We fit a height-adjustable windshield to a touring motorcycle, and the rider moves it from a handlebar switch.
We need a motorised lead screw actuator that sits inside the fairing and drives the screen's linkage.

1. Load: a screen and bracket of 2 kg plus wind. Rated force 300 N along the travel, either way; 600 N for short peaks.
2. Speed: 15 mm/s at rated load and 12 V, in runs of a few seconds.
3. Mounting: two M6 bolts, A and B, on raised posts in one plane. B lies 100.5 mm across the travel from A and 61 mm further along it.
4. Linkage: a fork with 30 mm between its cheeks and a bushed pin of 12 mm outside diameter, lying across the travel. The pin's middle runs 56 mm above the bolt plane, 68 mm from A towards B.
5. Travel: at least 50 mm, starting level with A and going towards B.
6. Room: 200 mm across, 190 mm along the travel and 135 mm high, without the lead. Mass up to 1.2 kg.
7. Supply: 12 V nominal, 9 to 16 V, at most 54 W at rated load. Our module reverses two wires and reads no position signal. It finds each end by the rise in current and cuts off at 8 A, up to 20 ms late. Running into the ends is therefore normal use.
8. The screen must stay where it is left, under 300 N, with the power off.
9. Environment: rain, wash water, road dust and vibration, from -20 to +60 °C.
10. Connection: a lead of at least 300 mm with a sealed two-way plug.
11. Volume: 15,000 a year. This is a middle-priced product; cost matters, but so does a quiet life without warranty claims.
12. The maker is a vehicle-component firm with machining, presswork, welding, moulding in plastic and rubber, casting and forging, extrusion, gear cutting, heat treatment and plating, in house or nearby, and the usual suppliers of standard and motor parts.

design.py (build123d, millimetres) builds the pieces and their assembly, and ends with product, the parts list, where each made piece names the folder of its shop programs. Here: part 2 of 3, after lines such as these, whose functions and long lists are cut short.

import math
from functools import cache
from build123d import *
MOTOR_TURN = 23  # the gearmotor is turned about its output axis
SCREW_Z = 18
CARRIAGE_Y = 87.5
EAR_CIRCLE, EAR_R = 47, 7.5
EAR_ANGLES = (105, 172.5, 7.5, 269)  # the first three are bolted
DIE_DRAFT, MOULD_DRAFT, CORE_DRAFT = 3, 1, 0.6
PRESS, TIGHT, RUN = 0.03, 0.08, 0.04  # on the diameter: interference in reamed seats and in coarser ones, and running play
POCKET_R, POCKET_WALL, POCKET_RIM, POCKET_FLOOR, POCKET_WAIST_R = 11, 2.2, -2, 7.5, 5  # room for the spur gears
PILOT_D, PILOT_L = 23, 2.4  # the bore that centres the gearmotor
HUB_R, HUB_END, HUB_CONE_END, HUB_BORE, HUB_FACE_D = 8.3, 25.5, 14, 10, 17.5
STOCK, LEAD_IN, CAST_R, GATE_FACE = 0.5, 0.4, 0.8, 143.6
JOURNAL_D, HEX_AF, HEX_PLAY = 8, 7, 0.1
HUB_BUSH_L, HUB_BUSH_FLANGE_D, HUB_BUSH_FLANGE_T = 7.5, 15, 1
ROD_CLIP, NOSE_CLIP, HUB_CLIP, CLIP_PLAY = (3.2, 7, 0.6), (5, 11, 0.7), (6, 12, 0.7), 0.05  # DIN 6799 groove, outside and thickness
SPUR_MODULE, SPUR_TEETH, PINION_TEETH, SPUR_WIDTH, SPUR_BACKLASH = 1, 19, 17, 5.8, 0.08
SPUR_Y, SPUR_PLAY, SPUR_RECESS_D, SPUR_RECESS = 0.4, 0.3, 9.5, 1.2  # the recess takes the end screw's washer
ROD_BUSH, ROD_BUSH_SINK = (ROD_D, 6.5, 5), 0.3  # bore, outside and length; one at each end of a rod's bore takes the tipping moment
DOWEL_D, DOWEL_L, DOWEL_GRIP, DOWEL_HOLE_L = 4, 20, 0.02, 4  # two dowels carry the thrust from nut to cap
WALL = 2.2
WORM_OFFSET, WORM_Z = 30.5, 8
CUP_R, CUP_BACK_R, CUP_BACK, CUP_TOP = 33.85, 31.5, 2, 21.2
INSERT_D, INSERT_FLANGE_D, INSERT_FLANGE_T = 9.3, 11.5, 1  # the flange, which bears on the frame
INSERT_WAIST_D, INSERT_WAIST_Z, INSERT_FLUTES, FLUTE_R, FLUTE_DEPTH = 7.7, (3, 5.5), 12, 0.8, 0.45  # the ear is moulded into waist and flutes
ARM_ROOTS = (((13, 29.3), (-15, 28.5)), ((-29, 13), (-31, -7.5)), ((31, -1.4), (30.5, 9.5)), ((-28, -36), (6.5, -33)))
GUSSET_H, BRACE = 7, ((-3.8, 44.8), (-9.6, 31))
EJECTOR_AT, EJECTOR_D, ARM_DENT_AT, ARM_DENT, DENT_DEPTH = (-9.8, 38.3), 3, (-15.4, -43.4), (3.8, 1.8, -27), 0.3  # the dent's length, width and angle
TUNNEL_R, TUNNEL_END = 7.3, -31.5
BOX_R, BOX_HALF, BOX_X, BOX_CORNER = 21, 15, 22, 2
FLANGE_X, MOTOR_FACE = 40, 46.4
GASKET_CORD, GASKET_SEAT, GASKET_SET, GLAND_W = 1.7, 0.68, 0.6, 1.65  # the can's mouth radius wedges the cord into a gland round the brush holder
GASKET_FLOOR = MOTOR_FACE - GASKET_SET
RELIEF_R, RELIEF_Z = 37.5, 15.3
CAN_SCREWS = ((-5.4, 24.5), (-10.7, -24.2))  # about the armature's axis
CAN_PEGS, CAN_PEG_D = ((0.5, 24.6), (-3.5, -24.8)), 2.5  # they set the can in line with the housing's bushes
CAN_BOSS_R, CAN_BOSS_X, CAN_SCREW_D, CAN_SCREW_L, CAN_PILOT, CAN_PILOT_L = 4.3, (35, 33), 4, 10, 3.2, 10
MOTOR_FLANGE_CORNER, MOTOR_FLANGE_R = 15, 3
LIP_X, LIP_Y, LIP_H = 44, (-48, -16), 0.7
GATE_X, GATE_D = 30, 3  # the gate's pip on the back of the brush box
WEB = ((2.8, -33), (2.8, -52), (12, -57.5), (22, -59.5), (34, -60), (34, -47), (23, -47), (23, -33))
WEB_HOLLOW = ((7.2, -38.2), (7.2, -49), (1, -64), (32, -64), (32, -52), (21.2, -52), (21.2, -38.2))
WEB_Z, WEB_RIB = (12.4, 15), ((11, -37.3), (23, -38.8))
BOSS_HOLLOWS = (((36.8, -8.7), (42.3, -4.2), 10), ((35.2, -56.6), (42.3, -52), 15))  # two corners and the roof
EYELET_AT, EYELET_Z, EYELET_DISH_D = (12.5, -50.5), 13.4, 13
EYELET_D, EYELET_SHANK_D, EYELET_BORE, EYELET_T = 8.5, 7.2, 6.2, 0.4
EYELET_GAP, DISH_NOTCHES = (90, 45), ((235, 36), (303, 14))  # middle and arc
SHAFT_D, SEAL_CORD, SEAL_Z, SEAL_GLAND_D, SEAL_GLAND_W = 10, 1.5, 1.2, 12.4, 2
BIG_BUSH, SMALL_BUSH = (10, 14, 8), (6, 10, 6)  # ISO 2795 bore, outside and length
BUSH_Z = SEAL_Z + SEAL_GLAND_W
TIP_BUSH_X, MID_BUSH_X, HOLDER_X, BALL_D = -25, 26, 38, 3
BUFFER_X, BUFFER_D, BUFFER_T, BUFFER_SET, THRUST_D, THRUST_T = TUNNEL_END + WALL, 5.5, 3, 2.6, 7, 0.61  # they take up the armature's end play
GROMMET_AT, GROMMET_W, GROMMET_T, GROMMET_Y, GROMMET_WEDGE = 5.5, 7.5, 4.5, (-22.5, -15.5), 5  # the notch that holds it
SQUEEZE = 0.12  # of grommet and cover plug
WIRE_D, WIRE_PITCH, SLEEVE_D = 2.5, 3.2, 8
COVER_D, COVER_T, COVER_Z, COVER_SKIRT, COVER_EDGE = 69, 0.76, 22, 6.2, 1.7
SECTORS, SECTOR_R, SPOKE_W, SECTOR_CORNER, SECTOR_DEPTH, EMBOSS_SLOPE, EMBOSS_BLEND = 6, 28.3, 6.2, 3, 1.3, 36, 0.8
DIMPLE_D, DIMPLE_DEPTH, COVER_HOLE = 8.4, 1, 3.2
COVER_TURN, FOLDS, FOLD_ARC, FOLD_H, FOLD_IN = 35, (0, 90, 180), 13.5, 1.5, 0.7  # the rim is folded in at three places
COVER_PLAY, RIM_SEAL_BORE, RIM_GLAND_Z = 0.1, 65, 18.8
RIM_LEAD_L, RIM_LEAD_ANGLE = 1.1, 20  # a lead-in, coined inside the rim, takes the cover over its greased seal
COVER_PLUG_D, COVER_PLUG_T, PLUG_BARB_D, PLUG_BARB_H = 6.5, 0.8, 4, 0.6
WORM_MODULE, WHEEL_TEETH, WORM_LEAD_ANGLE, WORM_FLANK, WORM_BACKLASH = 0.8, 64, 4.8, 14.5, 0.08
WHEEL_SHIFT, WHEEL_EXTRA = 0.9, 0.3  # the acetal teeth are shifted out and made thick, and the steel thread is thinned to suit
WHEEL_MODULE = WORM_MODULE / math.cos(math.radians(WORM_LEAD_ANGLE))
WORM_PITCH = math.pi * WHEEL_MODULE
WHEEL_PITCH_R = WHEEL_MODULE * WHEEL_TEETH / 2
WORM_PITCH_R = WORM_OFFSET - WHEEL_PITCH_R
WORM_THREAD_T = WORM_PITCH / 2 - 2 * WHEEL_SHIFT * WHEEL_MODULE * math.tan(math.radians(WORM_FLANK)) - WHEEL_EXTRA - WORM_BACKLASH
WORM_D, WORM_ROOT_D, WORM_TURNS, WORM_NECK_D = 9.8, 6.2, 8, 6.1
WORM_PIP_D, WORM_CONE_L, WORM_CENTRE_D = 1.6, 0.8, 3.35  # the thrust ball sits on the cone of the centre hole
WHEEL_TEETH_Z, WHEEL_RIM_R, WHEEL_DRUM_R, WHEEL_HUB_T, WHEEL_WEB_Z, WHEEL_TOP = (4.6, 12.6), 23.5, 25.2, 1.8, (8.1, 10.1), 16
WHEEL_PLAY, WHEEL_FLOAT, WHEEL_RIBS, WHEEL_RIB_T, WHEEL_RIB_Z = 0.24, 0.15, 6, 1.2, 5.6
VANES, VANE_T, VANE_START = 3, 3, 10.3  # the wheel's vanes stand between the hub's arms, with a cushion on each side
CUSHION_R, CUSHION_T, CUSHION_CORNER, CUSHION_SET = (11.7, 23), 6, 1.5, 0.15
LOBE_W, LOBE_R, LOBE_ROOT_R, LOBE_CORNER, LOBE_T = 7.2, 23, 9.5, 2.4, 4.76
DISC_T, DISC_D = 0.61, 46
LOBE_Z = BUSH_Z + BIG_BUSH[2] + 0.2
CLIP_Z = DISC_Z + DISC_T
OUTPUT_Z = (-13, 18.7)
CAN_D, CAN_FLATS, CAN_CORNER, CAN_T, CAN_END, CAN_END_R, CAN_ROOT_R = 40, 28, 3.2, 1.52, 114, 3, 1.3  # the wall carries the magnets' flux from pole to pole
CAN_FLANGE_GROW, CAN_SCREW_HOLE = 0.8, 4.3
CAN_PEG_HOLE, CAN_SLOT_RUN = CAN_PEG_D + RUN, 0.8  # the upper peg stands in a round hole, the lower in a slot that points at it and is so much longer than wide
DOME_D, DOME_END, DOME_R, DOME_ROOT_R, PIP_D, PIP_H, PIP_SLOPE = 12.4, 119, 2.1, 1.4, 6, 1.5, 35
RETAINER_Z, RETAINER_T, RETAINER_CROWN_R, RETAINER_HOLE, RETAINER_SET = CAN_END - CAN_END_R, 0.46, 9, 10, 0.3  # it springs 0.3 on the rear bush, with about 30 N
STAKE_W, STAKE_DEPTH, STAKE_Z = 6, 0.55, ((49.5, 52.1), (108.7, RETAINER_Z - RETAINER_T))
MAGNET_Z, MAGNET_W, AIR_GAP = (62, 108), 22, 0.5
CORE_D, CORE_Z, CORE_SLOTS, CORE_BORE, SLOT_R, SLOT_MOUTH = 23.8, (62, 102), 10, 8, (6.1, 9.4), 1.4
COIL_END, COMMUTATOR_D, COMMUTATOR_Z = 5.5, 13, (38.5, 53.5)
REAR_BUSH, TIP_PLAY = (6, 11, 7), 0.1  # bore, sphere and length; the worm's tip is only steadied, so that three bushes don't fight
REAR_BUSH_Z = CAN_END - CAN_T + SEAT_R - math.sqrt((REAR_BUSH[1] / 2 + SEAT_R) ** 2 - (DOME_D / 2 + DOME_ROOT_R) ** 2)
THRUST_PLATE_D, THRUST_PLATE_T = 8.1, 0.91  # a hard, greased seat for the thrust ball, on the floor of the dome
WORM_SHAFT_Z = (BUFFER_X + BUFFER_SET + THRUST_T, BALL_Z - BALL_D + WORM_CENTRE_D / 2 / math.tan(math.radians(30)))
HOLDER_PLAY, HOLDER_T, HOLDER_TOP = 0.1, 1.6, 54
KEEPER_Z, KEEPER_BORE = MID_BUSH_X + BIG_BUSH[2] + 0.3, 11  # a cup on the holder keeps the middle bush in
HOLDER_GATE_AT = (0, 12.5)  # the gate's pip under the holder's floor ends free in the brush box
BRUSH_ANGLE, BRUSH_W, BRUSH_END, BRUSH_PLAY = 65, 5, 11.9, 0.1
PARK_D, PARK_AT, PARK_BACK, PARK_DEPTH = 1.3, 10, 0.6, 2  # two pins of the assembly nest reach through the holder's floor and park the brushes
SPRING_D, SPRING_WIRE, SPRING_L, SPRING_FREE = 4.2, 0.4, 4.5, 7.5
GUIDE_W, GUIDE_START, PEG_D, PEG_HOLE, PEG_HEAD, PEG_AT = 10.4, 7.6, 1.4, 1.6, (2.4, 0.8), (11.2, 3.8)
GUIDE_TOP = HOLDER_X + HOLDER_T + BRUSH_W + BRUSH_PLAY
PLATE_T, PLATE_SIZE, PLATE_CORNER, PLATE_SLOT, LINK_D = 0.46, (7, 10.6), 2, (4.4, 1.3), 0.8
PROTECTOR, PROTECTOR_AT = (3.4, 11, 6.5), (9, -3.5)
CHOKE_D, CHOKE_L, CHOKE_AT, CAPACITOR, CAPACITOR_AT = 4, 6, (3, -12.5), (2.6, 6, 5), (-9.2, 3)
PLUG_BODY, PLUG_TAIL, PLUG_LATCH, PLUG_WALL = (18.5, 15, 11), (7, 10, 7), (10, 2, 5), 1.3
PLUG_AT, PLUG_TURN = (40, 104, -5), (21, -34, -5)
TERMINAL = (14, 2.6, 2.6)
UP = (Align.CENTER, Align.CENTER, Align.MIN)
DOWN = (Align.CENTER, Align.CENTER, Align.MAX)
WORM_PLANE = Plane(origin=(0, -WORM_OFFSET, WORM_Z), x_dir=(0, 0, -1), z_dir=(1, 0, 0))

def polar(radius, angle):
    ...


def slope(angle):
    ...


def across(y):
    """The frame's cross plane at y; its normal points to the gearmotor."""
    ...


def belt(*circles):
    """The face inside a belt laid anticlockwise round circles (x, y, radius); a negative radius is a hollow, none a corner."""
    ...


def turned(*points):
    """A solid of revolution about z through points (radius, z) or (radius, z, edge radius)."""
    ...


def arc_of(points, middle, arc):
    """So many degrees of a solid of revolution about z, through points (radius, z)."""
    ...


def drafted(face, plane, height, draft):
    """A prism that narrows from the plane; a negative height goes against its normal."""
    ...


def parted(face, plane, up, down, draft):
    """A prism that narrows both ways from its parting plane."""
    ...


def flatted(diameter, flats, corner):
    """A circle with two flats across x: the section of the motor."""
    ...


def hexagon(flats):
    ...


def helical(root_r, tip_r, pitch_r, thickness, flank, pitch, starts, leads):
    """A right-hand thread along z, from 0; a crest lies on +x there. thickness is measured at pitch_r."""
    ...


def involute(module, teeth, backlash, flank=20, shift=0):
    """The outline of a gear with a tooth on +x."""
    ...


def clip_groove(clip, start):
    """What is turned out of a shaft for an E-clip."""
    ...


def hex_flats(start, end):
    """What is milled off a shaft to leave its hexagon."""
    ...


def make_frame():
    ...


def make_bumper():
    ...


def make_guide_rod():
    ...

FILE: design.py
# ================================================================ gear housing and cover
EARS = [polar(EAR_CIRCLE, angle) for angle in EAR_ANGLES]
PARTING = Plane.XY.offset(WORM_Z)
BORE_SECTION = (CAN_D - 2 * CAN_T, CAN_FLATS - 2 * CAN_T, CAN_CORNER - CAN_T)
SKIRT_R, SKIRT_Z = COVER_D / 2 - COVER_T, COVER_Z - COVER_SKIRT  # inside the cover's rim
RIM_LEAD = RIM_LEAD_L * slope(RIM_LEAD_ANGLE)
POST_R = BIG_BUSH[1] / 2 + WALL  # the wheel turns on the boss round the output's bush


def seat_radius(bush):
    """A bush's seat in a moulded piece; a bush is sold a little over its nominal size."""
    return (bush[1] + PRESS - TIGHT) / 2


def motor_flange(grow=0, tip=0):
    """The outline of the joint between housing and can, about the armature's axis."""
    (top_x, top_y), (low_x, low_y) = CAN_SCREWS
    x, y, r = BOX_HALF - MOTOR_FLANGE_R, MOTOR_FLANGE_CORNER, MOTOR_FLANGE_R + grow
    return belt((-tip / 2, top_y + CAN_BOSS_R + 0.15 - tip, tip), (top_x, top_y, CAN_BOSS_R), (-x, y, r), (low_x, low_y, CAN_BOSS_R + grow),
                (-tip / 2, low_y - CAN_BOSS_R - 0.3 - grow + tip, tip), (x, -y, r), (x, y, r))


def between(start, end):
    """The slab from x = start to end, drafted both ways from the housing's parting."""
    return parted(Pos((start + end) / 2, -WORM_OFFSET) * Face.make_rect(end - start, 4 * BOX_R), PARTING, BOX_HALF + 1, BOX_HALF + 1, MOULD_DRAFT)


def gusset(start, end, low, high, thickness=WALL):
    """A rib on the parting that rises from start to end."""
    way = Vector(*end) - Vector(*start)
    place = Plane(origin=(*start, WORM_Z), x_dir=way.normalized(), z_dir=(0, 0, 1))
    rib = drafted(Pos(way.length / 2, 0) * Face.make_rect(way.length, thickness), place, high + 1, CORE_DRAFT)
    return rib.split(Plane(origin=(*start, WORM_Z + low), z_dir=Vector(0, 0, way.length) - way.normalized() * (high - low)), Keep.BOTTOM)


def rounded(sketch, radius):
    """The largest face of a sketch, with its corners rounded."""
    face = sketch.faces().sort_by(SortBy.AREA)[-1]
    return Face(face.outer_wire().offset_2d(-radius).offset_2d(radius))


def web_hollow():
    with BuildSketch() as plan:
        Polygon(*WEB_HOLLOW, align=None)
        fillet(plan.vertices(), 1.5)
    return drafted(plan.face(), PARTING, WEB_Z[0] - WORM_Z, 2 * MOULD_DRAFT)


def boss_hollows():
    """The screw bosses are cored from behind."""
    back = WORM_Z - BOX_HALF
    return [drafted(belt((x0 + 1, y0 + 1, 1), (x1 - 1, y0 + 1, 1), (x1 - 1, y1 - 1, 1), (x0 + 1, y1 - 1, 1)), Plane.XY.offset(back), roof - back, CORE_DRAFT) for (x0, y0), (x1, y1), roof in BOSS_HOLLOWS]


def fold_grooves():
    """Grooves up the cup's side, cored from behind, leave the ledges under which the cover's rim is folded."""
    floor, outer, top = SKIRT_R - FOLD_IN, CUP_R + 0.45, SKIRT_Z + FOLD_H
    return [arc_of(((floor - 0.2, CUP_BACK), (outer, CUP_BACK), (outer, top), (SKIRT_R, top), (floor, SKIRT_Z)), COVER_TURN + turn, FOLD_ARC + 1) for turn in FOLDS]


def grommet_plan(grow, outer, inner):
    """A wedge that is wider inside, so that a pull on the wires tightens it."""
    half = lambda y: (GROMMET_W + grow) / 2 + (y - GROMMET_Y[0]) * slope(GROMMET_WEDGE)
    return belt((GROMMET_AT - half(outer), outer), (GROMMET_AT + half(outer), outer), (GROMMET_AT + half(inner), inner), (GROMMET_AT - half(inner), inner))


@cache
def motor_room():
    """What the housing's side core forms: gasket's gland, brush box, bearing seats, worm tunnel, grommet's notch and screw pilots."""
    diameter, flats, corner = BORE_SECTION
    tip_r, mid_r, tip_end = seat_radius(SMALL_BUSH), seat_radius(BIG_BUSH), TIP_BUSH_X + SMALL_BUSH[2]
    with BuildPart() as room:
        add(drafted(flatted(diameter - 1.2, flats - 0.8, corner), WORM_PLANE.offset(HOLDER_X), BOX_X + WALL - HOLDER_X, CORE_DRAFT))
        Cylinder(CUP_R + 0.3, 4 * CUP_TOP, mode=Mode.SUBTRACT)
        add(turned((0, RELIEF_Z - WALL - 1), (RELIEF_R + WALL, RELIEF_Z - WALL), (RELIEF_R + WALL, 2 * CUP_TOP), (0, 2 * CUP_TOP)), mode=Mode.SUBTRACT)
        add(WORM_PLANE * turned((0, BOX_X), (mid_r + WALL + 0.2, BOX_X), (mid_r + WALL, MID_BUSH_X + BIG_BUSH[2]), (0, MID_BUSH_X + BIG_BUSH[2])), mode=Mode.SUBTRACT)
        add(drafted(flatted(diameter + 0.1, flats + 0.1, corner), WORM_PLANE.offset(MOTOR_FACE), HOLDER_X - MOTOR_FACE, CORE_DRAFT))
        add(WORM_PLANE * turned((0, BUFFER_X), (BUFFER_D / 2, BUFFER_X), (BUFFER_D / 2, BUFFER_X + 0.5), (THRUST_D / 2 + 0.1, BUFFER_X + 1), (THRUST_D / 2 + 0.2, TIP_BUSH_X), (tip_r, TIP_BUSH_X), (tip_r, tip_end),
                                (tip_r + 0.1, tip_end + 0.3), (tip_r + 0.1 + (MID_BUSH_X - tip_end) * slope(CORE_DRAFT), MID_BUSH_X), (mid_r, MID_BUSH_X),
                                (mid_r, MID_BUSH_X + BIG_BUSH[2] - LEAD_IN), (mid_r + 2 * LEAD_IN, MID_BUSH_X + BIG_BUSH[2] + LEAD_IN), (0, MID_BUSH_X + BIG_BUSH[2] + LEAD_IN)))
        with BuildSketch(WORM_PLANE.offset(GASKET_FLOOR)):
            add(flatted(diameter + 2 * GLAND_W, flats + 2 * GLAND_W, corner + GLAND_W))
        extrude(amount=GASKET_SET)
        add(drafted(grommet_plan(0, -1.5 * BOX_R, -BOX_R / 2), WORM_PLANE.offset(MOTOR_FACE), -GASKET_SET - GROMMET_T, MOULD_DRAFT))
    pilots = [WORM_PLANE * Pos(x, y) * turned((0, MOTOR_FACE - CAN_PILOT_L), (CAN_PILOT / 2 - 0.1, MOTOR_FACE - CAN_PILOT_L), (CAN_PILOT / 2, MOTOR_FACE - 0.6), (CAN_PILOT / 2 + 0.5, MOTOR_FACE), (0, MOTOR_FACE))
              for x, y in CAN_SCREWS]
    return [room.part, *pilots]


@cache
def insert_form():
    """The outside of an insert, round which an ear is moulded."""
    r, flange_r, waist_r, (low, high) = INSERT_D / 2, INSERT_FLANGE_D / 2, INSERT_WAIST_D / 2, INSERT_WAIST_Z
    with BuildPart() as form:
        add(turned((0, 0), (flange_r, 0), (flange_r, INSERT_FLANGE_T), (r, INSERT_FLANGE_T), (r, low), (waist_r, low), (waist_r, high), (r, high), (r, WORM_Z), (0, WORM_Z)))
        with BuildSketch(Plane.XY.offset(INSERT_FLANGE_T)):
            with PolarLocations(r + FLUTE_R - FLUTE_DEPTH, INSERT_FLUTES):
                Circle(FLUTE_R)
        extrude(amount=WORM_Z - 1.8 * INSERT_FLANGE_T, mode=Mode.SUBTRACT)
    return form.part

@cache
def make_gear_housing():
    floor, bush_r, pilot_r, boss_top = CUP_BACK + WALL, seat_radius(BIG_BUSH), (PILOT_D - RUN) / 2, BUSH_Z + BIG_BUSH[2] - 0.2
    gland_r, nose_r = SKIRT_R - 0.8 * SEAL_CORD, SEAL_GLAND_D / 2 + 1.3
    with BuildPart() as housing:
        # ears: a plate on the parting, cored from behind, with gussets along most edges
        for k, (ear, roots) in enumerate(zip(EARS, ARM_ROOTS)):
            plan = belt((*roots[0],), (*ear, EAR_R), (*roots[1],))
            arm = drafted(plan, PARTING, -WORM_Z, MOULD_DRAFT)
            with BuildSketch(mode=Mode.PRIVATE) as inside:
                add(Face(plan.outer_wire().offset_2d(-WALL)))
                Circle(CUP_R + 0.3, mode=Mode.SUBTRACT)
                with Locations(ear):
                    Circle(EAR_R - 0.4, mode=Mode.SUBTRACT)
                with Locations((0, -WORM_OFFSET)):
                    Rectangle(4 * CUP_R, 2 * TUNNEL_R + 0.6, mode=Mode.SUBTRACT)
                add(belt((*BRACE[0], WALL / 2), (*BRACE[1], WALL / 2)), mode=Mode.SUBTRACT)
            bays = inside.sketch_local.faces().sort_by(Axis.X)
            if k == 0:
                arm -= drafted(rounded(bays[-1], 0.7), PARTING, WALL - WORM_Z, MOULD_DRAFT)
            behind = max((f for f in bays if k or f.center().X < BRACE[1][0] + 1), key=lambda f: f.area)
            add(arm - drafted(rounded(behind, 0.7), Plane.XY, WORM_Z - WALL, MOULD_DRAFT))
            edges = plan.edges().filter_by(GeomType.LINE)
            for root in {0: roots, 1: roots, 2: roots[1:], 3: ()}[k]:
                edge = max((e for e in edges if min((v.center() - Vector(*root)).length for v in e.vertices()) < 0.01), key=lambda e: e.center().length)
                start = max((v.center() for v in edge.vertices()), key=lambda p: p.length)
                inward = (Vector(*ear) - start).normalized() * (WALL / 2 + 0.1)
                add(gusset(tuple(start + inward)[:2], tuple(Vector(*root) + inward)[:2], -0.1, GUSSET_H + 0.5))
        add(gusset(*BRACE, -0.1, GUSSET_H + 0.5, WALL - 0.3))
        with BuildSketch(PARTING):
            with Locations(EJECTOR_AT):
                Circle(EJECTOR_D / 2)
            with Locations(ARM_DENT_AT):
                RectangleRounded(*ARM_DENT[:2], 0.3, rotation=ARM_DENT[2])
        extrude(amount=-DENT_DEPTH, mode=Mode.SUBTRACT)
        # brush box, relieved round the cover
        with BuildPart(mode=Mode.PRIVATE) as box:
            with BuildSketch(WORM_PLANE.offset(BOX_X - 1)):
                add(flatted(2 * BOX_R, 2 * BOX_HALF, BOX_CORNER))
            extrude(amount=FLANGE_X - BOX_X + 2)
            add(between(BOX_X - 0.3, MOTOR_FACE), mode=Mode.INTERSECT)
            fillet(box.faces().sort_by(Axis.X)[:2].edges().filter_by(lambda e: abs(e.center().Z - WORM_Z) > 1), 1.2)
            add(turned((0, RELIEF_Z), (RELIEF_R - 0.3, RELIEF_Z), (RELIEF_R, COVER_Z, 1.5), (RELIEF_R + 1.6, COVER_Z + 1.2), (0, COVER_Z + 1.2)), mode=Mode.SUBTRACT)
        add(box.part)
        add(turned((0, -CUP_TOP), (CUP_BACK_R + 0.3, -CUP_TOP), (CUP_BACK_R - 0.2, CUP_BACK + 0.5), (0, CUP_BACK + 0.5)), mode=Mode.SUBTRACT)
        with Locations((GATE_X, -WORM_OFFSET, WORM_Z - BOX_HALF - LIP_H)):
            Cylinder(GATE_D / 2, WALL, align=UP)
        # motor flange with a lip along each flat, two pegs and two screw bosses
        add(Solid.extrude(WORM_PLANE.offset(FLANGE_X - 1) * motor_flange(), (MOTOR_FACE - FLANGE_X + 1, 0, 0)) & between(FLANGE_X, 2 * MOTOR_FACE))
        with Locations(*[((LIP_X + MOTOR_FACE) / 2, sum(LIP_Y) / 2, WORM_Z + side * (BOX_HALF + (LIP_H - 1) / 2)) for side in (-1, 1)]):
            Box(MOTOR_FACE - LIP_X, LIP_Y[1] - LIP_Y[0], LIP_H + 1)
        for x, y in CAN_PEGS:
            add(WORM_PLANE * Pos(x, y, MOTOR_FACE) * turned((0, 0), (CAN_PEG_D / 2, 0), (CAN_PEG_D / 2, CAN_T - 0.3), (CAN_PEG_D / 2 - 0.3, CAN_T), (0, CAN_T)))
        for (x, y), start in zip(CAN_SCREWS, CAN_BOSS_X):
            r = CAN_BOSS_R - 0.3
            section = belt((0, y + r + 0.25), (x, y, r), (0, y - r - 0.25))
            add(Solid.extrude(WORM_PLANE.offset(start - 1) * section, (FLANGE_X - start + 2, 0, 0)) & between(start - 0.2, MOTOR_FACE))
        # web with the eyelet's dish, and its rib
        with BuildSketch(mode=Mode.PRIVATE) as web:
            Polygon(*WEB, align=None)
            fillet(web.vertices().filter_by(lambda v: v.Y < EYELET_AT[1] and v.X < CAN_BOSS_X[1]), 4)
        add(drafted(web.sketch_local, PARTING, WEB_Z[1] - WORM_Z, MOULD_DRAFT) - turned((0, RELIEF_Z), (COVER_D / 2 + 0.6, RELIEF_Z), (COVER_D / 2 + 1, COVER_Z), (0, COVER_Z)))
        add(gusset(*WEB_RIB, WEB_Z[1] - WORM_Z + 0.5, BOX_HALF - 1, WALL + 0.6))
        add([web_hollow(), *boss_hollows()], mode=Mode.SUBTRACT)
        add(Pos(*EYELET_AT) * turned((0, WEB_Z[0]), (EYELET_SHANK_D / 2, WEB_Z[0]), (EYELET_SHANK_D / 2, EYELET_Z), (EYELET_D / 2 + 0.4, EYELET_Z), (EYELET_DISH_D / 2, WEB_Z[1]), (0, WEB_Z[1])), mode=Mode.SUBTRACT)
        for notch in DISH_NOTCHES:
            near, far = EYELET_D / 2 + 0.1, EYELET_D / 2 + 1.3
            add(Pos(*EYELET_AT) * arc_of(((near, EYELET_Z), (far, EYELET_Z), (far, WEB_Z[1]), (near, WEB_Z[1])), *notch), mode=Mode.SUBTRACT)
        # worm tunnel and wheel cup
        add(WORM_PLANE * turned((0, TUNNEL_END - 0.3), (TUNNEL_R, TUNNEL_END, 1.5), (TUNNEL_R, BOX_X + 1), (0, BOX_X + 1)))
        add(turned((0, CUP_BACK), (CUP_BACK_R, CUP_BACK), (CUP_R, WORM_Z), (SKIRT_R - COVER_PLAY, RIM_GLAND_Z), (gland_r, RIM_GLAND_Z), (gland_r, CUP_TOP - 0.3), (gland_r - 0.3, CUP_TOP), (0, CUP_TOP)))
        step, step_r = WHEEL_TEETH_Z[0] - WHEEL_FLOAT, POST_R + WHEEL_HUB_T  # the wheel's thrust face
        add(turned((POST_R + 0.1, step), (step_r, step), (step_r + 0.3, floor), (CUP_BACK_R - WALL + 0.3, floor, 1.5), (CUP_R - WALL - 0.45, WORM_Z + 1), (CUP_R - WALL - 0.3, CUP_TOP), (0, CUP_TOP), (0, boss_top),
                   (POST_R - LEAD_IN, boss_top), (POST_R, boss_top - LEAD_IN)), mode=Mode.SUBTRACT)
        add(fold_grooves(), mode=Mode.SUBTRACT)
        # output boss, pilot ring, seal gland and bush seat
        add(turned((0, 0), (nose_r, 0), (nose_r + 0.1, CUP_BACK + 0.1), (0, CUP_BACK + 0.1)))
        add(turned((pilot_r - 1.6, 0), (pilot_r - LEAD_IN, 0), (pilot_r, LEAD_IN), (pilot_r, CUP_BACK + 0.1), (pilot_r - 1.7, CUP_BACK + 0.1)))
        add(turned((0, 0), (SHAFT_D / 2 + 0.2, 0), (SHAFT_D / 2 + 0.2, SEAL_Z), (SEAL_GLAND_D / 2 - 0.03, SEAL_Z), (SEAL_GLAND_D / 2 + 0.03, BUSH_Z), (bush_r, BUSH_Z),
                   (bush_r, boss_top - 2), (bush_r + 0.05, boss_top - LEAD_IN), (bush_r + LEAD_IN, boss_top), (0, boss_top)), mode=Mode.SUBTRACT)
        with Locations(*EARS):
            add(insert_form(), mode=Mode.SUBTRACT)
        add(Pos(*EARS[3]) * turned((0, WORM_Z), (INSERT_D / 2 + 0.2, WORM_Z), (INSERT_D / 2 + 0.4, WEB_Z[1]), (0, WEB_Z[1])), mode=Mode.SUBTRACT)
        add(motor_room(), mode=Mode.SUBTRACT)
    return housing.part


@cache
def cover_form(depth):
    """The solid under the cover's outer face (depth 0) or under its inner one (depth COVER_T)."""
    top, shift = COVER_Z - depth, depth * slope(EMBOSS_SLOPE / 2)
    apex = (SPOKE_W / 2 - shift) / math.sin(math.pi / SECTORS)
    with BuildSketch() as sector:
        Circle(SECTOR_R + shift)
        Polygon((apex, 0), *[(apex + x, y) for x, y in (polar(COVER_D, -180 / SECTORS), polar(COVER_D, 180 / SECTORS))], align=None, mode=Mode.INTERSECT)
        fillet(sector.vertices(), SECTOR_CORNER + shift)
    dimple_r, run = DIMPLE_D / 2 + shift, DIMPLE_DEPTH / slope(EMBOSS_SLOPE)
    mouth = [(SKIRT_R + RIM_LEAD, SKIRT_Z), (SKIRT_R, SKIRT_Z + RIM_LEAD_L)] if depth else [(COVER_D / 2, SKIRT_Z)]
    with BuildPart() as form:
        add(turned((0, SKIRT_Z), *mouth, (COVER_D / 2 - depth, top, COVER_EDGE - depth), (dimple_r, top, EMBOSS_BLEND + COVER_T - depth),
                   (dimple_r - run, top - DIMPLE_DEPTH, EMBOSS_BLEND + depth), (0, top - DIMPLE_DEPTH)))
        with PolarLocations(0, SECTORS, start_angle=180 / SECTORS - COVER_TURN):
            add(drafted(sector.face(), Plane.XY.offset(top), -SECTOR_DEPTH, 90 - EMBOSS_SLOPE), mode=Mode.SUBTRACT)
        for z, radius in ((top, EMBOSS_BLEND + COVER_T - depth), (top - SECTOR_DEPTH, EMBOSS_BLEND + depth)):
            fillet([e for e in form.edges() if abs((e @ 0.5).Z - z) < 0.01 and apex < math.hypot((e @ 0.5).X, (e @ 0.5).Y) < SECTOR_R + 1], radius)
    return form.part


@cache
def cover_blank():
    """The cover as drawn, before its rim is folded."""
    with BuildPart() as cover:
        add(cover_form(0))
        add(cover_form(COVER_T), mode=Mode.SUBTRACT)
        Hole(COVER_HOLE / 2)
    return cover.part


def make_gear_cover():
    top, tip = SKIRT_Z + FOLD_H, SKIRT_R - FOLD_IN
    with BuildPart() as cover:
        add(cover_blank())
        for turn in FOLDS:
            add(arc_of(((tip, SKIRT_Z), (COVER_D, SKIRT_Z), (COVER_D, top), (tip, top)), turn, FOLD_ARC), mode=Mode.SUBTRACT)
            add(arc_of(((tip, SKIRT_Z), (tip + COVER_T - RIM_LEAD, SKIRT_Z), (SKIRT_R + COVER_T, top), (SKIRT_R, top)), turn, FOLD_ARC))
    return cover.part


def make_cover_plug():
    """Snaps into the cover's centre hole from inside and seals it; the output shaft stays clear of its head."""
    head, neck, barb = COVER_PLUG_D / 2, round(COVER_HOLE / (1 - SQUEEZE), 1) / 2, PLUG_BARB_D / 2
    with BuildPart() as plug:
        add(turned((0, -COVER_PLUG_T), (head, -COVER_PLUG_T), (head, 0), (neck, 0), (neck, COVER_T), (barb, COVER_T), (barb, COVER_T + 0.25), (COVER_HOLE / 2 - 0.2, COVER_T + PLUG_BARB_H),
                   (0, COVER_T + PLUG_BARB_H)))
    return plug.part


# ================================================================ worm stage
@cache
def wheel_body():
    """The worm wheel without its ring of teeth: sleeve, web, drum and vanes."""
    (low, high), (web, web_top), bore, sleeve_top = WHEEL_TEETH_Z, WHEEL_WEB_Z, POST_R + WHEEL_PLAY / 2, LOBE_Z - WHEEL_FLOAT
    sleeve = bore + WHEEL_HUB_T
    with BuildPart() as wheel:
        add(turned((bore + 0.1, low), (sleeve, low), (sleeve + 0.1, web, 0.5), (WHEEL_RIM_R - 0.1, web, 0.5), (WHEEL_RIM_R, low), (WHEEL_DRUM_R, low), (WHEEL_DRUM_R, high),
                   (WHEEL_DRUM_R - 0.1, WHEEL_TOP), (WHEEL_RIM_R + 0.05, WHEEL_TOP), (WHEEL_RIM_R - 0.05, web_top, 0.4), (sleeve + 0.1, web_top, 0.4), (sleeve, sleeve_top), (bore, sleeve_top)))
        with BuildSketch(Plane.XY.offset(WHEEL_RIB_Z)):
            with PolarLocations((sleeve + WHEEL_RIM_R) / 2, WHEEL_RIBS, start_angle=180 / WHEEL_RIBS):
                Rectangle(WHEEL_RIM_R - bore, WHEEL_RIB_T)
        extrude(amount=web - WHEEL_RIB_Z)
        reach = WHEEL_RIM_R + 0.5
        with PolarLocations(0, VANES, start_angle=180 / VANES):
            add(drafted(Pos((VANE_START + reach) / 2, 0) * Face.make_rect(reach - VANE_START, VANE_T), Plane.XY.offset(web_top), WHEEL_TOP - web_top, CORE_DRAFT))
    return wheel.part


def make_worm_wheel():
    twist = math.degrees(slope(WORM_LEAD_ANGLE) / WHEEL_PITCH_R)
    outline = involute(WHEEL_MODULE, WHEEL_TEETH, -WHEEL_EXTRA, WORM_FLANK, WHEEL_SHIFT).outer_wire()
    with BuildPart() as wheel:
        add(Solid.make_loft([Pos(0, 0, z) * Rot(0, 0, twist * (z - sum(WHEEL_TEETH_Z) / 2)) * outline for z in WHEEL_TEETH_Z], ruled=True))
        Cylinder(WHEEL_DRUM_R - 0.5, 2 * WHEEL_TOP, mode=Mode.SUBTRACT)
        add(wheel_body())
    return wheel.part


def make_drive_hub():
    with BuildPart() as hub:
        with BuildSketch() as plan:
            Circle(LOBE_ROOT_R)
            with PolarLocations(LOBE_R / 2, VANES):
                Rectangle(LOBE_R, LOBE_W)
            fillet(plan.vertices().filter_by(lambda v: abs(v.Y) > 1), LOBE_CORNER)
            add(hexagon(HEX_AF + HEX_PLAY), mode=Mode.SUBTRACT)
        extrude(amount=LOBE_T)
    return hub.part


def make_cushion():
    """Fills the room between an arm of the hub, on +x, and the next vane of the wheel; turned over, it fits the arm's other side."""
    inner, outer = CUSHION_R
    with BuildPart() as cushion:
        with BuildSketch() as plan:
            Circle(outer)
            Circle(inner, mode=Mode.SUBTRACT)
            with Locations((0, LOBE_W / 2 - CUSHION_SET)):
                Rectangle(3 * outer, outer, align=(Align.CENTER, Align.MIN), mode=Mode.INTERSECT)
            with Locations(Rot(0, 0, 180 / VANES) * Pos(0, CUSHION_SET - VANE_T / 2)):
                Rectangle(3 * outer, outer, align=(Align.CENTER, Align.MAX), mode=Mode.INTERSECT)
            fillet(plan.vertices(), CUSHION_CORNER)
        extrude(amount=CUSHION_T / 2, both=True)
    return cushion.part


def make_retaining_disc():
    with BuildPart() as disc:
        with BuildSketch():
            Circle(DISC_D / 2)
            add(hexagon(HEX_AF + 2 * HEX_PLAY), mode=Mode.SUBTRACT)
        extrude(amount=DISC_T)
    return disc.part


OUTPUT_HEX_Z = (-SPUR_Y - SPUR_WIDTH, -SPUR_Y)
NOSE_CLIP_Z = OUTPUT_HEX_Z[0] - NOSE_CLIP[2] - CLIP_PLAY


def make_output_shaft():
    (first, last), (nose, shoulder) = OUTPUT_Z, OUTPUT_HEX_Z
    r, end, pin = (SHAFT_D - RUN) / 2, (JOURNAL_D - RUN) / 2, (SMALL_BUSH[0] - RUN) / 2
    with BuildPart() as shaft:
        add(turned((0, first), (pin - LEAD_IN, first), (pin, first + LEAD_IN), (pin, nose), (end, nose), (end, shoulder), (r - LEAD_IN, shoulder), (r, shoulder + LEAD_IN),
                   (r, LOBE_Z - LEAD_IN), (r - LEAD_IN, LOBE_Z), (end, LOBE_Z), (end, last - LEAD_IN), (end - LEAD_IN, last), (0, last)))
        add([clip_groove(NOSE_CLIP, NOSE_CLIP_Z), clip_groove(HUB_CLIP, CLIP_Z)], mode=Mode.SUBTRACT)
        add([hex_flats(nose, shoulder), hex_flats(LOBE_Z, last)], mode=Mode.SUBTRACT)
    return shaft.part


WORM_SPAN = (-WORM_TURNS * WORM_PITCH / 2, WORM_TURNS * WORM_PITCH / 2)
TIP_JOURNAL_END, MID_JOURNAL = TIP_BUSH_X + SMALL_BUSH[2] + 1.5, (MID_BUSH_X - BIG_BUSH[2], MID_BUSH_X + BIG_BUSH[2] + 1.5)
REAR_JOURNAL_START = REAR_BUSH_Z - REAR_BUSH[2] / 2 - 0.8


def make_worm_shaft():
    (first, last), (start, end), (mid_start, mid_end) = WORM_SHAFT_Z, WORM_SPAN, MID_JOURNAL
    tip, pin, neck, mid, seat = (SMALL_BUSH[0] - TIP_PLAY) / 2, (REAR_BUSH[0] - RUN) / 2, WORM_NECK_D / 2, (BIG_BUSH[0] - RUN) / 2, (CORE_BORE + PRESS) / 2
    with BuildPart() as shaft:
        add(Pos(0, 0, start) * helical(WORM_ROOT_D / 2, WORM_D / 2, WORM_PITCH_R, WORM_THREAD_T, WORM_FLANK, WORM_PITCH, 1, WORM_TURNS))
        add(turned((0, first), (WORM_PIP_D / 2, first), (tip, first + WORM_CONE_L), (tip, TIP_JOURNAL_END), (neck, TIP_JOURNAL_END + 0.3), (neck, start), (0, start)))
        add(turned((0, end), (neck, end), (neck, mid_start - mid + neck), (mid, mid_start), (mid, mid_end), (seat, mid_end + mid - seat), (seat, REAR_JOURNAL_START - seat + pin), (pin, REAR_JOURNAL_START),
                   (pin, last - LEAD_IN), (pin - LEAD_IN, last), (WORM_CENTRE_D / 2, last), (0, last - WORM_CENTRE_D / 2 / slope(30))))
    return shaft.part


def make_buffer():
    with BuildPart() as buffer:
        Cylinder(BUFFER_D / 2, BUFFER_T)
    return buffer.part


def make_thrust_disc():
    with BuildPart() as disc:
        Cylinder(THRUST_D / 2, THRUST_T, align=UP)
    return disc.part


def make_thrust_plate():
    with BuildPart() as plate:
        Cylinder(THRUST_PLATE_D / 2, THRUST_PLATE_T, align=UP)
    return plate.part


# ================================================================ motor
@cache
def can_form(depth):
    """The solid inside the can's outer face (depth 0) or inside its inner one (depth CAN_T), standing on a plate."""
    root, end, dome_r, top = MOTOR_FACE + CAN_T - depth, CAN_END - depth, DOME_D / 2 - depth, DOME_END - depth
    pip_r = PIP_D / 2 - depth * slope(PIP_SLOPE / 2)
    with BuildPart() as form:
        with BuildSketch(Plane.XY.offset(root)):
            add(flatted(CAN_D - 2 * depth, CAN_FLATS - 2 * depth, CAN_CORNER - depth))
        extrude(amount=end - root)
        fillet(form.edges().group_by(Axis.Z)[-1], CAN_END_R - depth)
        with Locations((0, 0, root)):
            Cylinder(2 * CAN_D, 2 * CAN_T + 5 - depth, align=DOWN)
        fillet([e for e in form.edges().filter_by_position(Axis.Z, root - 0.01, root + 0.01) if (e @ 0.5 - Vector(0, 0, root)).length < CAN_D], CAN_ROOT_R + depth)
        add(turned((0, end - 1), (dome_r + DOME_ROOT_R + depth + 0.2, end - 1), (dome_r + DOME_ROOT_R + depth + 0.2, end), (dome_r, end, DOME_ROOT_R + depth), (dome_r, top, DOME_R - depth),
                   (pip_r, top), (pip_r - PIP_H / slope(PIP_SLOPE), top + PIP_H), (0, top + PIP_H)))
    return form.part


def can_slot_ends():
    """The centres of both ends of the lower peg's slot."""
    upper, lower = (Vector(*peg) for peg in CAN_PEGS)
    return [tuple(lower + (upper - lower).normalized() * side * CAN_SLOT_RUN / 2)[:2] for side in (-1, 1)]


@cache
def can_blank():
    """The can as drawn, before it is staked."""
    with BuildPart() as can:
        add(can_form(0))
        with BuildSketch(Plane.XY.offset(MOTOR_FACE)):
            add(motor_flange(CAN_FLANGE_GROW, 2))
        extrude(amount=2 * CAN_END, mode=Mode.INTERSECT)
        add(can_form(CAN_T), mode=Mode.SUBTRACT)
        with Locations(*[(x, y, MOTOR_FACE) for x, y in CAN_SCREWS]):
            Cylinder(CAN_SCREW_HOLE / 2, CAN_T, align=UP, mode=Mode.SUBTRACT)
        with BuildSketch(Plane.XY.offset(MOTOR_FACE)):
            with Locations(CAN_PEGS[0]):
                Circle(CAN_PEG_HOLE / 2)
            SlotCenterPoint(CAN_PEGS[1], can_slot_ends()[0], CAN_PEG_HOLE)
        extrude(amount=CAN_T, mode=Mode.SUBTRACT)
    return can.part


def make_motor_can():
    with BuildPart() as can:
        add(can_blank())
        # stakes: those on the flats hold the brush holder down, those on the rounds lock the bush retainer in
        for (start, end), plan in zip(STAKE_Z, ((2 * CAN_D, STAKE_W), (STAKE_W, 2 * CAN_D))):
            for depth, mode in ((CAN_T, Mode.ADD), (0, Mode.SUBTRACT)):
                outer, inner = (flatted(CAN_D - 2 * d, CAN_FLATS - 2 * d, 1) for d in (depth - 0.2, depth + STAKE_DEPTH))
                dents = (outer - inner).face().intersect(Face.make_rect(*plan)).faces()
                add([Solid.extrude(Pos(0, 0, start) * dent, (0, 0, end - start)) for dent in dents], mode=mode)
    return can.part


RETAINER_CROWN = RETAINER_Z - REAR_BUSH_Z + math.sqrt(REAR_BUSH[1] ** 2 - RETAINER_HOLE**2) / 2 - RETAINER_SET


def retainer_form(depth):
    """The solid under the retainer's hollow face (depth 0) or under its crowned one (depth RETAINER_T)."""
    rise = RETAINER_CROWN / (RETAINER_CROWN_R - RETAINER_HOLE / 2)
    foot, top = RETAINER_CROWN_R + depth * rise / 2, RETAINER_HOLE / 2 - 1
    return turned((0, -5), (CAN_D, -5), (CAN_D, depth), (foot, depth, 3 - depth), (top, depth + (foot - top) * rise), (0, depth + (foot - top) * rise))


def make_bush_retainer():  # a dished spring plate that keeps the spherical bush on its seat
    with BuildPart() as retainer:
        add(retainer_form(RETAINER_T))
        add(retainer_form(0), mode=Mode.SUBTRACT)
        with BuildSketch():
            add(flatted(*HOLDER_SECTION))
            Circle(RETAINER_HOLE / 2, mode=Mode.SUBTRACT)
        extrude(amount=2 * RETAINER_CROWN, mode=Mode.INTERSECT)
    return retainer.part


def make_can_gasket():
    diameter, flats, corner = BORE_SECTION
    path = flatted(diameter + 2 * GASKET_SEAT, flats + 2 * GASKET_SEAT, corner + GASKET_SEAT).outer_wire()
    with BuildPart() as gasket:
        with BuildSketch(Plane(origin=path @ 0, x_dir=(0, 0, 1), z_dir=path % 0)):
            Circle(GASKET_CORD / 2)
        sweep(path=path)
    return gasket.part


def make_magnet():
    with BuildPart() as magnet:
        with BuildSketch(Plane.XY.offset(MAGNET_Z[0])):
            Circle(BORE_SECTION[0] / 2 - 0.05)
            Circle(CORE_D / 2 + AIR_GAP, mode=Mode.SUBTRACT)
            Rectangle(MAGNET_W, CAN_D, align=(Align.CENTER, Align.MIN), mode=Mode.INTERSECT)
        extrude(amount=MAGNET_Z[1] - MAGNET_Z[0])
    return magnet.part


def core_slot(shrink):
    return belt((SLOT_R[0], 0, 0.9 - shrink), (SLOT_R[1], 0, 1.8 - shrink))


def make_armature_core():
    with BuildPart() as core:
        with BuildSketch(Plane.XY.offset(CORE_Z[0])):
            Circle(CORE_D / 2)
            Circle(CORE_BORE / 2, mode=Mode.SUBTRACT)
            with PolarLocations(0, CORE_SLOTS):
                add(core_slot(0), mode=Mode.SUBTRACT)
            with PolarLocations(CORE_D / 2, CORE_SLOTS):
                Rectangle(3, SLOT_MOUTH, mode=Mode.SUBTRACT)
        extrude(amount=CORE_Z[1] - CORE_Z[0])
    return core.part


def make_armature_winding():
    (start, end), inner, outer, tang = CORE_Z, CORE_BORE / 2 + 0.6, CORE_D / 2 - 0.6, COMMUTATOR_D / 2 + 1.5
    with BuildPart() as winding:
        with BuildSketch(Plane.XY.offset(start)):
            with PolarLocations(0, CORE_SLOTS):
                add(core_slot(0.1))
        extrude(amount=end - start)
        add(turned((inner, end), (outer, end), (outer, end + COIL_END, 4), (inner, end + COIL_END, 2)))
        add(turned((inner, start), (inner, COMMUTATOR_Z[1]), (tang, COMMUTATOR_Z[1]), (tang - 1, start - COIL_END), (outer, start - COIL_END, 4), (outer, start)))
    return winding.part


def make_commutator():
    (start, end), r = COMMUTATOR_Z, COMMUTATOR_D / 2
    with BuildPart() as commutator:
        add(turned((CORE_BORE / 2, start), (r - LEAD_IN, start), (r, start + LEAD_IN), (r, end), (CORE_BORE / 2, end)))
        with Locations((0, 0, start)):
            with PolarLocations(r, CORE_SLOTS, start_angle=180 / CORE_SLOTS):
                Box(1.4, 0.4, end - start, align=UP, mode=Mode.SUBTRACT)
        with Locations((0, 0, end)):
            with PolarLocations(r + 0.5, CORE_SLOTS):
                Box(2, 1.4, 2, align=DOWN)
    return commutator.part


HOLDER_SECTION = [size - 2 * HOLDER_PLAY for size in BORE_SECTION]
HOLDER_FLOOR = HOLDER_X + HOLDER_T
BRUSH_Z = HOLDER_FLOOR + BRUSH_W / 2
PEGS = [Rot(0, 0, BRUSH_ANGLE + turn) * Pos(PEG_AT[0], side * PEG_AT[1], GUIDE_TOP) for turn in (0, 180) for side in (-1, 1)]


def holder_hollow():
    diameter, flats, _ = HOLDER_SECTION
    return drafted(flatted(diameter - 2 * HOLDER_T + 0.2, flats - 2 * HOLDER_T + 0.2, 1), Plane.XY.offset(HOLDER_TOP), HOLDER_FLOOR - HOLDER_TOP, CORE_DRAFT)

@cache
def holder_body():
    diameter, flats, corner = HOLDER_SECTION
    groove = BORE_SECTION[1] / 2 - STAKE_DEPTH - 0.05
    with BuildPart() as holder:
        add(parted(flatted(diameter, flats, corner), Plane.XY.offset(GASKET_FLOOR), HOLDER_TOP - GASKET_FLOOR, GASKET_FLOOR - HOLDER_X, CORE_DRAFT))
        add(holder_hollow(), mode=Mode.SUBTRACT)
        # a groove down each flat ends in a ledge, on which the can's stake bears
        for side in (-1, 1):
            add(drafted(Pos(side * (groove + 0.9), 0) * Face.make_rect(2, STAKE_W + 1), Plane.XY.offset(HOLDER_TOP), STAKE_Z[0][0] - HOLDER_TOP, CORE_DRAFT), mode=Mode.SUBTRACT)
        # two brush guides, each with a spring seat and a hole for the parking pin
        for turn in (BRUSH_ANGLE, BRUSH_ANGLE + 180):
            place, seat = Plane.XY.offset(HOLDER_FLOOR).rotated((0, 0, turn)), BRUSH_END + SPRING_L
            guide = drafted(Pos((GUIDE_START + diameter / 2) / 2, 0) * Face.make_rect(diameter / 2 - GUIDE_START, GUIDE_W), place, GUIDE_TOP - HOLDER_FLOOR, CORE_DRAFT)
            add(guide & Solid.extrude(Pos(0, 0, HOLDER_FLOOR) * flatted(diameter - 1, flats - 1, corner), (0, 0, BRUSH_W + 1)))
            add(drafted(Pos(seat / 2, 0) * Face.make_rect(seat + 0.1, BRUSH_W + 2.2 * BRUSH_PLAY), place.offset(GUIDE_TOP - HOLDER_FLOOR), HOLDER_FLOOR - GUIDE_TOP, CORE_DRAFT), mode=Mode.SUBTRACT)
            with Locations((*polar(PARK_AT + PARK_BACK, turn), HOLDER_X)):
                Cylinder(PARK_D / 2, HOLDER_T, align=UP, mode=Mode.SUBTRACT)
        # the cup round the commutator's end
        cup, lip, bore = COMMUTATOR_D / 2 + 0.5, KEEPER_Z + HOLDER_T - 0.2, KEEPER_BORE / 2
        add(turned((0, KEEPER_Z), (cup + HOLDER_T - 0.3, KEEPER_Z), (cup + HOLDER_T - 0.2, HOLDER_X), (0, HOLDER_X)))
        add(turned((0, KEEPER_Z), (bore, KEEPER_Z), (bore + 0.1, lip), (cup - 0.1, lip), (cup, HOLDER_FLOOR), (0, HOLDER_FLOOR)), mode=Mode.SUBTRACT)
        # the gate's pip
        add(Pos(*HOLDER_GATE_AT) * turned((0, KEEPER_Z), (GATE_D / 2 - 0.2, KEEPER_Z), (GATE_D / 2, HOLDER_X), (0, HOLDER_X)))
        # the notch over the grommet leaves the wall whole behind the gasket
        add(drafted(Pos(GROMMET_AT, GROMMET_Y[1] - 2) * Face.make_rect(GROMMET_W + 2.6, 6), Plane.XY.offset(HOLDER_X), GASKET_FLOOR - HOLDER_X, CORE_DRAFT), mode=Mode.SUBTRACT)
    return holder.part


def holder_blank():
    """The holder as moulded, before its pegs are staked."""
    with BuildPart() as holder:
        add(holder_body())
        with Locations(*PEGS):
            Cylinder(PEG_D / 2, PLATE_T + PEG_HEAD[1] * (PEG_HEAD[0] / PEG_D) ** 2, align=UP)
    return holder.part


def make_brush_holder():
    with BuildPart() as holder:
        add(holder_body())
        with Locations(*PEGS):
            Cylinder(PEG_D / 2, PLATE_T, align=UP)
            with Locations((0, 0, PLATE_T)):
                Cylinder(PEG_HEAD[0] / 2, PEG_HEAD[1], align=UP)
    return holder.part


def make_brush():
    with BuildPart() as brush:
        Box(BRUSH_END, BRUSH_W, BRUSH_W, align=(Align.MIN, Align.CENTER, Align.CENTER))
        Cylinder(COMMUTATOR_D / 2, 2 * BRUSH_W, mode=Mode.SUBTRACT)
        with Locations((PARK_AT, 0, -BRUSH_W / 2)):
            Cylinder(PARK_D / 2, PARK_DEPTH, align=UP, mode=Mode.SUBTRACT)
    return brush.part


def make_brush_spring():
    with BuildPart() as spring:
        Cylinder(SPRING_D / 2, SPRING_L, align=UP)
        Hole(SPRING_D / 2 - SPRING_WIRE)
    return spring.part


def make_brush_plate():  # closes a guide and is the brush's terminal
    with BuildPart() as plate:
        with BuildSketch():
            RectangleRounded(*PLATE_SIZE, PLATE_CORNER)
            with Locations((0, -PEG_AT[1]), (0, PEG_AT[1])):
                Circle(PEG_HOLE / 2, mode=Mode.SUBTRACT)
            SlotOverall(*PLATE_SLOT, mode=Mode.SUBTRACT)  # the pigtail follows the brush as it wears
        extrude(amount=PLATE_T)
    return plate.part


WIRE_X = (GROMMET_AT - WIRE_PITCH / 2, GROMMET_AT + WIRE_PITCH / 2)
WIRE_Z = GASKET_FLOOR - GROMMET_T / 2


def make_grommet():
    with BuildPart() as grommet:
        with BuildSketch(Plane.XY.offset(WIRE_Z)):
            add(grommet_plan(GROMMET_W * SQUEEZE, *GROMMET_Y))
        extrude(amount=GROMMET_T * (1 + SQUEEZE) / 2, both=True)
        with BuildSketch(across(GROMMET_Y[0])):
            with Locations(*[(x, WIRE_Z) for x in WIRE_X]):
                Circle(WIRE_D * (1 - SQUEEZE) / 2)
        extrude(amount=GROMMET_Y[0] - GROMMET_Y[1], mode=Mode.SUBTRACT)
    return grommet.part


def make_protector():
    with BuildPart() as protector:
        Box(*PROTECTOR, align=UP)
        fillet(protector.edges().filter_by(Axis.Y), 0.8)
    return protector.part


def make_choke():
    with BuildPart() as choke:
        Cylinder(CHOKE_D / 2, CHOKE_L, align=UP)
        fillet(choke.edges().filter_by(GeomType.CIRCLE), 0.5)
    return choke.part


def make_capacitor():
    with BuildPart() as capacitor:
        Box(*CAPACITOR, align=UP)
        fillet(capacitor.edges().filter_by(Axis.Z), 0.8)
    return capacitor.part


# ================================================================ plug
def make_plug():
    (length, width, height), (tail, tail_w, tail_h), (latch, latch_t, latch_h) = PLUG_BODY, PLUG_TAIL, PLUG_LATCH
    start = (Align.MIN, Align.CENTER, Align.CENTER)
    with BuildPart() as plug:
        with BuildSketch(Plane.YZ):
            RectangleRounded(width, height, 2)
        extrude(amount=length)
        with BuildSketch(Plane.YZ.offset(length)):
            RectangleRounded(width - 2 * PLUG_WALL, height - 2 * PLUG_WALL, 1)
            RectangleRounded(tail_w - 1, tail_h - 1.5, 1, mode=Mode.SUBTRACT)
        extrude(amount=4 - length, mode=Mode.SUBTRACT)
        with Locations((-tail, -1, 0)):
            Box(tail, tail_w, tail_h, align=start)
        with Locations((-latch, width / 2 + latch_t / 2 - 0.8, 1.5)):
            Box(latch + length - 1, latch_t, latch_h, align=start)
            Box(2, latch_t + 1.2, latch_h, align=start)
        with Locations(*[(-tail, side * WIRE_PITCH * 0.6, 0) for side in (-1, 1)]):
            Box(tail + length, *TERMINAL[1:], align=start, mode=Mode.SUBTRACT)
    return plug.part


def make_terminal():
    with BuildPart() as terminal:
        Box(TERMINAL[0], TERMINAL[1] + PRESS, TERMINAL[2] + PRESS, align=(Align.MIN, Align.CENTER, Align.CENTER))
        with Locations((TERMINAL[0], 0, 0)):
            Box(TERMINAL[0], TERMINAL[1] - 0.6, 0.8, mode=Mode.SUBTRACT)
    return terminal.part


# ================================================================ standard parts
def make_bush(bore, outside, length):
    with BuildPart() as bush:
        r, edge = (outside + PRESS) / 2, min(0.3, (outside - bore) / 8)
        add(turned((bore / 2, edge), (bore / 2 + edge, 0), (r - edge, 0), (r, edge), (r, length - edge), (r - edge, length), (bore / 2 + edge, length), (bore / 2, length - edge)))
    return bush.part


def make_rear_bush():
    bore, sphere, length = REAR_BUSH
    with BuildPart() as bush:
        Sphere(sphere / 2)
        Cylinder(sphere, length, mode=Mode.INTERSECT)
        Hole(bore / 2)
        chamfer(bush.edges().filter_by(GeomType.CIRCLE).sort_by(SortBy.RADIUS)[:2], 0.3)
    return bush.part


def make_hub_bush():
    r, flange = (HUB_BORE + PRESS) / 2, HUB_BUSH_FLANGE_T
    with BuildPart() as bush:
        add(turned((JOURNAL_D / 2, flange), (JOURNAL_D / 2, flange - HUB_BUSH_L), (r - 0.3, flange - HUB_BUSH_L), (r, flange - HUB_BUSH_L + 0.6), (r, 0), (HUB_BUSH_FLANGE_D / 2, 0), (HUB_BUSH_FLANGE_D / 2, flange)))
    return bush.part


def make_insert():
    with BuildPart() as insert:
        add(insert_form())
        add(turned((0, 0), (3.3, 0), (3, 0.3), (3, WORM_Z - 0.3), (3.3, WORM_Z), (0, WORM_Z)), mode=Mode.SUBTRACT)
    return insert.part


def make_eyelet():
    r, bore, low = (EYELET_SHANK_D + PRESS) / 2, EYELET_BORE / 2, WEB_Z[0] - EYELET_Z
    with BuildPart() as eyelet:
        add(turned((bore, low - EYELET_T), (r + EYELET_T, low - EYELET_T), (r + EYELET_T, low), (r, low), (r, 0), (EYELET_D / 2, 0), (EYELET_D / 2, EYELET_T, 0.3), (bore, EYELET_T, 0.3)))
        add(arc_of(((bore - 1, 0), (EYELET_D, 0), (EYELET_D, 1), (bore - 1, 1)), *EYELET_GAP), mode=Mode.SUBTRACT)
    return eyelet.part


def make_pan_screw(d, length, head_d, head_h):
    with BuildPart() as screw:
        add(turned((0, -length), (d * 0.39, -length), (d / 2, d * 0.12 - length), (d / 2, 0), (head_d / 2, 0), (head_d / 2, head_h * 0.8, head_h * 0.55), (head_d * 0.2, head_h), (0, head_h)))
        with BuildSketch(Plane.XZ, Plane.YZ):
            Polygon((-d * 0.55, head_h), (-d * 0.12, head_h - d * 0.55), (d * 0.12, head_h - d * 0.55), (d * 0.55, head_h), align=None)
        extrude(amount=d * 0.11, both=True, mode=Mode.SUBTRACT)
    return screw.part


def make_button_screw(d, length, head_d, head_h, key):
    with BuildPart() as screw:
        add(turned((0, -length), (d * 0.4, -length), (d / 2, d * 0.1 - length), (d / 2, 0), (head_d / 2, 0), (head_d / 2, head_h * 0.75, head_h * 0.6), (key * 0.65, head_h), (0, head_h)))
        with BuildSketch(Plane.XY.offset(head_h)):
            add(hexagon(key))
        extrude(amount=-head_h * 0.65, mode=Mode.SUBTRACT)
    return screw.part


def make_nut(d, flats, hex_h, height):
    with BuildPart() as nut:
        with BuildSketch():
            add(hexagon(flats))
        extrude(amount=hex_h)
        add(turned((0, 0), (flats / 2, 0), (flats * 0.6, 0.5), (flats * 0.6, hex_h - 0.5), (flats / 2, hex_h), (0, hex_h)), mode=Mode.INTERSECT)
        if height > hex_h:
            add(turned((0, hex_h), (flats / 2 - 0.2, hex_h), (flats / 2 - 0.2, height, 0.8), (0, height)))
        Hole(d / 2)
    return nut.part


def make_washer(bore, outside, thickness):
    with BuildPart() as washer:
        Cylinder(outside / 2, thickness, align=UP)
        Hole(bore / 2)
    return washer.part


def make_clip(groove, outside, thickness):
    mouth = 0.43 * groove
    with BuildPart() as clip:
        with BuildSketch():
            Circle(outside / 2)
            Circle(groove / 2, mode=Mode.SUBTRACT)
            Polygon((0, -mouth), (groove / 3, -mouth), (outside, -1.5 * mouth), (outside, 1.5 * mouth), (groove / 3, mouth), (0, mouth), align=None, mode=Mode.SUBTRACT)
        extrude(amount=thickness)
    return clip.part


def make_dowel():
    with BuildPart() as dowel:
        Cylinder(DOWEL_D / 2, DOWEL_L, align=UP)
        chamfer(dowel.edges().filter_by(GeomType.CIRCLE), DOWEL_D / 10)
    return dowel.part


def make_o_ring(bore):
    with BuildPart() as ring:
        Torus((bore + SEAL_CORD) / 2, SEAL_CORD / 2)
    return ring.part


def make_ball():
    with BuildPart() as ball:
        Sphere(BALL_D / 2)
    return ball.part


# ================================================================ assembly
AXIS_HEIGHT = EAR_R - polar(EAR_CIRCLE, EAR_ANGLES[3] + MOTOR_TURN)[1]  # the lowest ear is on the floor
FRAME = Pos(0, 0, AXIS_HEIGHT)
ALONG = Rot(-90, 0, 0)  # z of a turned piece along the screw
SCREW = FRAME * Pos(0, 0, SCREW_Z) * ALONG
CARRIAGE = FRAME * Pos(0, CARRIAGE_Y, SCREW_Z)
GEARBOX = FRAME * Rot(0, -MOTOR_TURN, 0) * Rot(90, 0, 0)
MOTOR = GEARBOX * Location(WORM_PLANE)
OUTPUT_TURN = 90 - MOTOR_TURN - (SPUR_TEETH / 4 % 1 - 0.5) * 360 / PINION_TEETH  # a tooth of the pinion stands in a gap of the screw's gear
OUTPUT = GEARBOX * Rot(0, 0, OUTPUT_TURN)
WHEEL_TURN = OUTPUT_TURN + math.degrees((WORM_Z - sum(WHEEL_TEETH_Z) / 2) * slope(WORM_LEAD_ANGLE) / WHEEL_PITCH_R)
WORM_TURN = -360 * ((WHEEL_TURN - 270) * WHEEL_TEETH / 360 % 1 - 0.75)  # the worm's groove meets a tooth of the wheel
PLUG = FRAME * Pos(*PLUG_AT) * Rot(0, 0, PLUG_TURN[2]) * Rot(0, PLUG_TURN[1], 0) * Rot(PLUG_TURN[0], 0, 0)
BRUSHES = [MOTOR * Rot(0, 0, BRUSH_ANGLE + turn) for turn in (0, 180)]

# The lead: from the grommet it stands out past the edge of the can's flange, loops into its sleeve, and runs round the gearbox and under the frame to the plug.
RED_LOOP = ((65, -0.5, -38), (69, 0, -39), (76, -1, -37.5), (79.5, -4.5, -37.5), (80, -12, -39), (78.5, -17, -41.5))
BLUE_LOOP = ((65, -3.5, -38), (69, -3, -39), (75.5, -4, -36.5), (80, -8, -34.5), (83, -14, -37.5), (81, -20, -44))
SLEEVE_PATH = ((74, -25, -46), (53, -23.5, -47), (28, -22.5, -47), (2, -18, -47), (-17, -17, -47), (-36, -9, -47), (-46.5, 3, -45), (-51.5, 15.5, -41), (-52.5, 30, -37),
               (-49, 43.5, -32), (-43, 55, -27), (-25, 74, -24), (-3, 94, -22), (18, 104, -18))


def point(place, x=0, y=0, z=0):
    return [round(v, 2) for v in (place * Pos(x, y, z)).position]


def way(place, x, y, z):
    return [round(v, 5) for v in (place * Pos(x, y, z)).position - place.position]


def cable(diameter, finish, points):
    """A cable on the frame through these points, each with the direction between its neighbours."""
    unit = lambda a, b: (Vector(*b) - Vector(*a)).normalized()
    legs = [unit(a, b) for a, b in zip(points, points[1:])]
    ways = [legs[0], *[(a + b).normalized() for a, b in zip(legs, legs[1:])], legs[-1]]
    return {"d": diameter, "finish": finish, "through": [["frame", p, [round(v, 3) for v in w]] for p, w in zip(points, ways)]}


if __name__ == "__main__":
    rod, rod_bush, rod_clip, dowel = make_guide_rod(), make_bush(*ROD_BUSH), make_clip(*ROD_CLIP), make_dowel()
    hub_bush, insert, bumper = make_hub_bush(), make_insert(), make_bumper()
    big_bush, small_bush, cushion, magnet = make_bush(*BIG_BUSH), make_bush(*SMALL_BUSH), make_cushion(), make_magnet()
    brush, spring, plate, terminal = make_brush(), make_brush_spring(), make_brush_plate(), make_terminal()
    cap_screw, can_screw, bolt = make_pan_screw(4, 30, 8, 3.1), make_pan_screw(CAN_SCREW_D, CAN_SCREW_L, 7, 2.6), make_button_screw(6, 16, 10.5, 3.3, 4)
    lock_nut = make_nut(4, 7, 3.2, 5)
    assembly = Compound(children=[
        FRAME * make_frame(),  # Frame-1
        SCREW * Pos(0, 0, HUB_END) * hub_bush,  # Hub bush-1
        SCREW * Pos(0, 0, POCKET_FLOOR) * Rot(180, 0, 0) * hub_bush,  # Hub bush-2
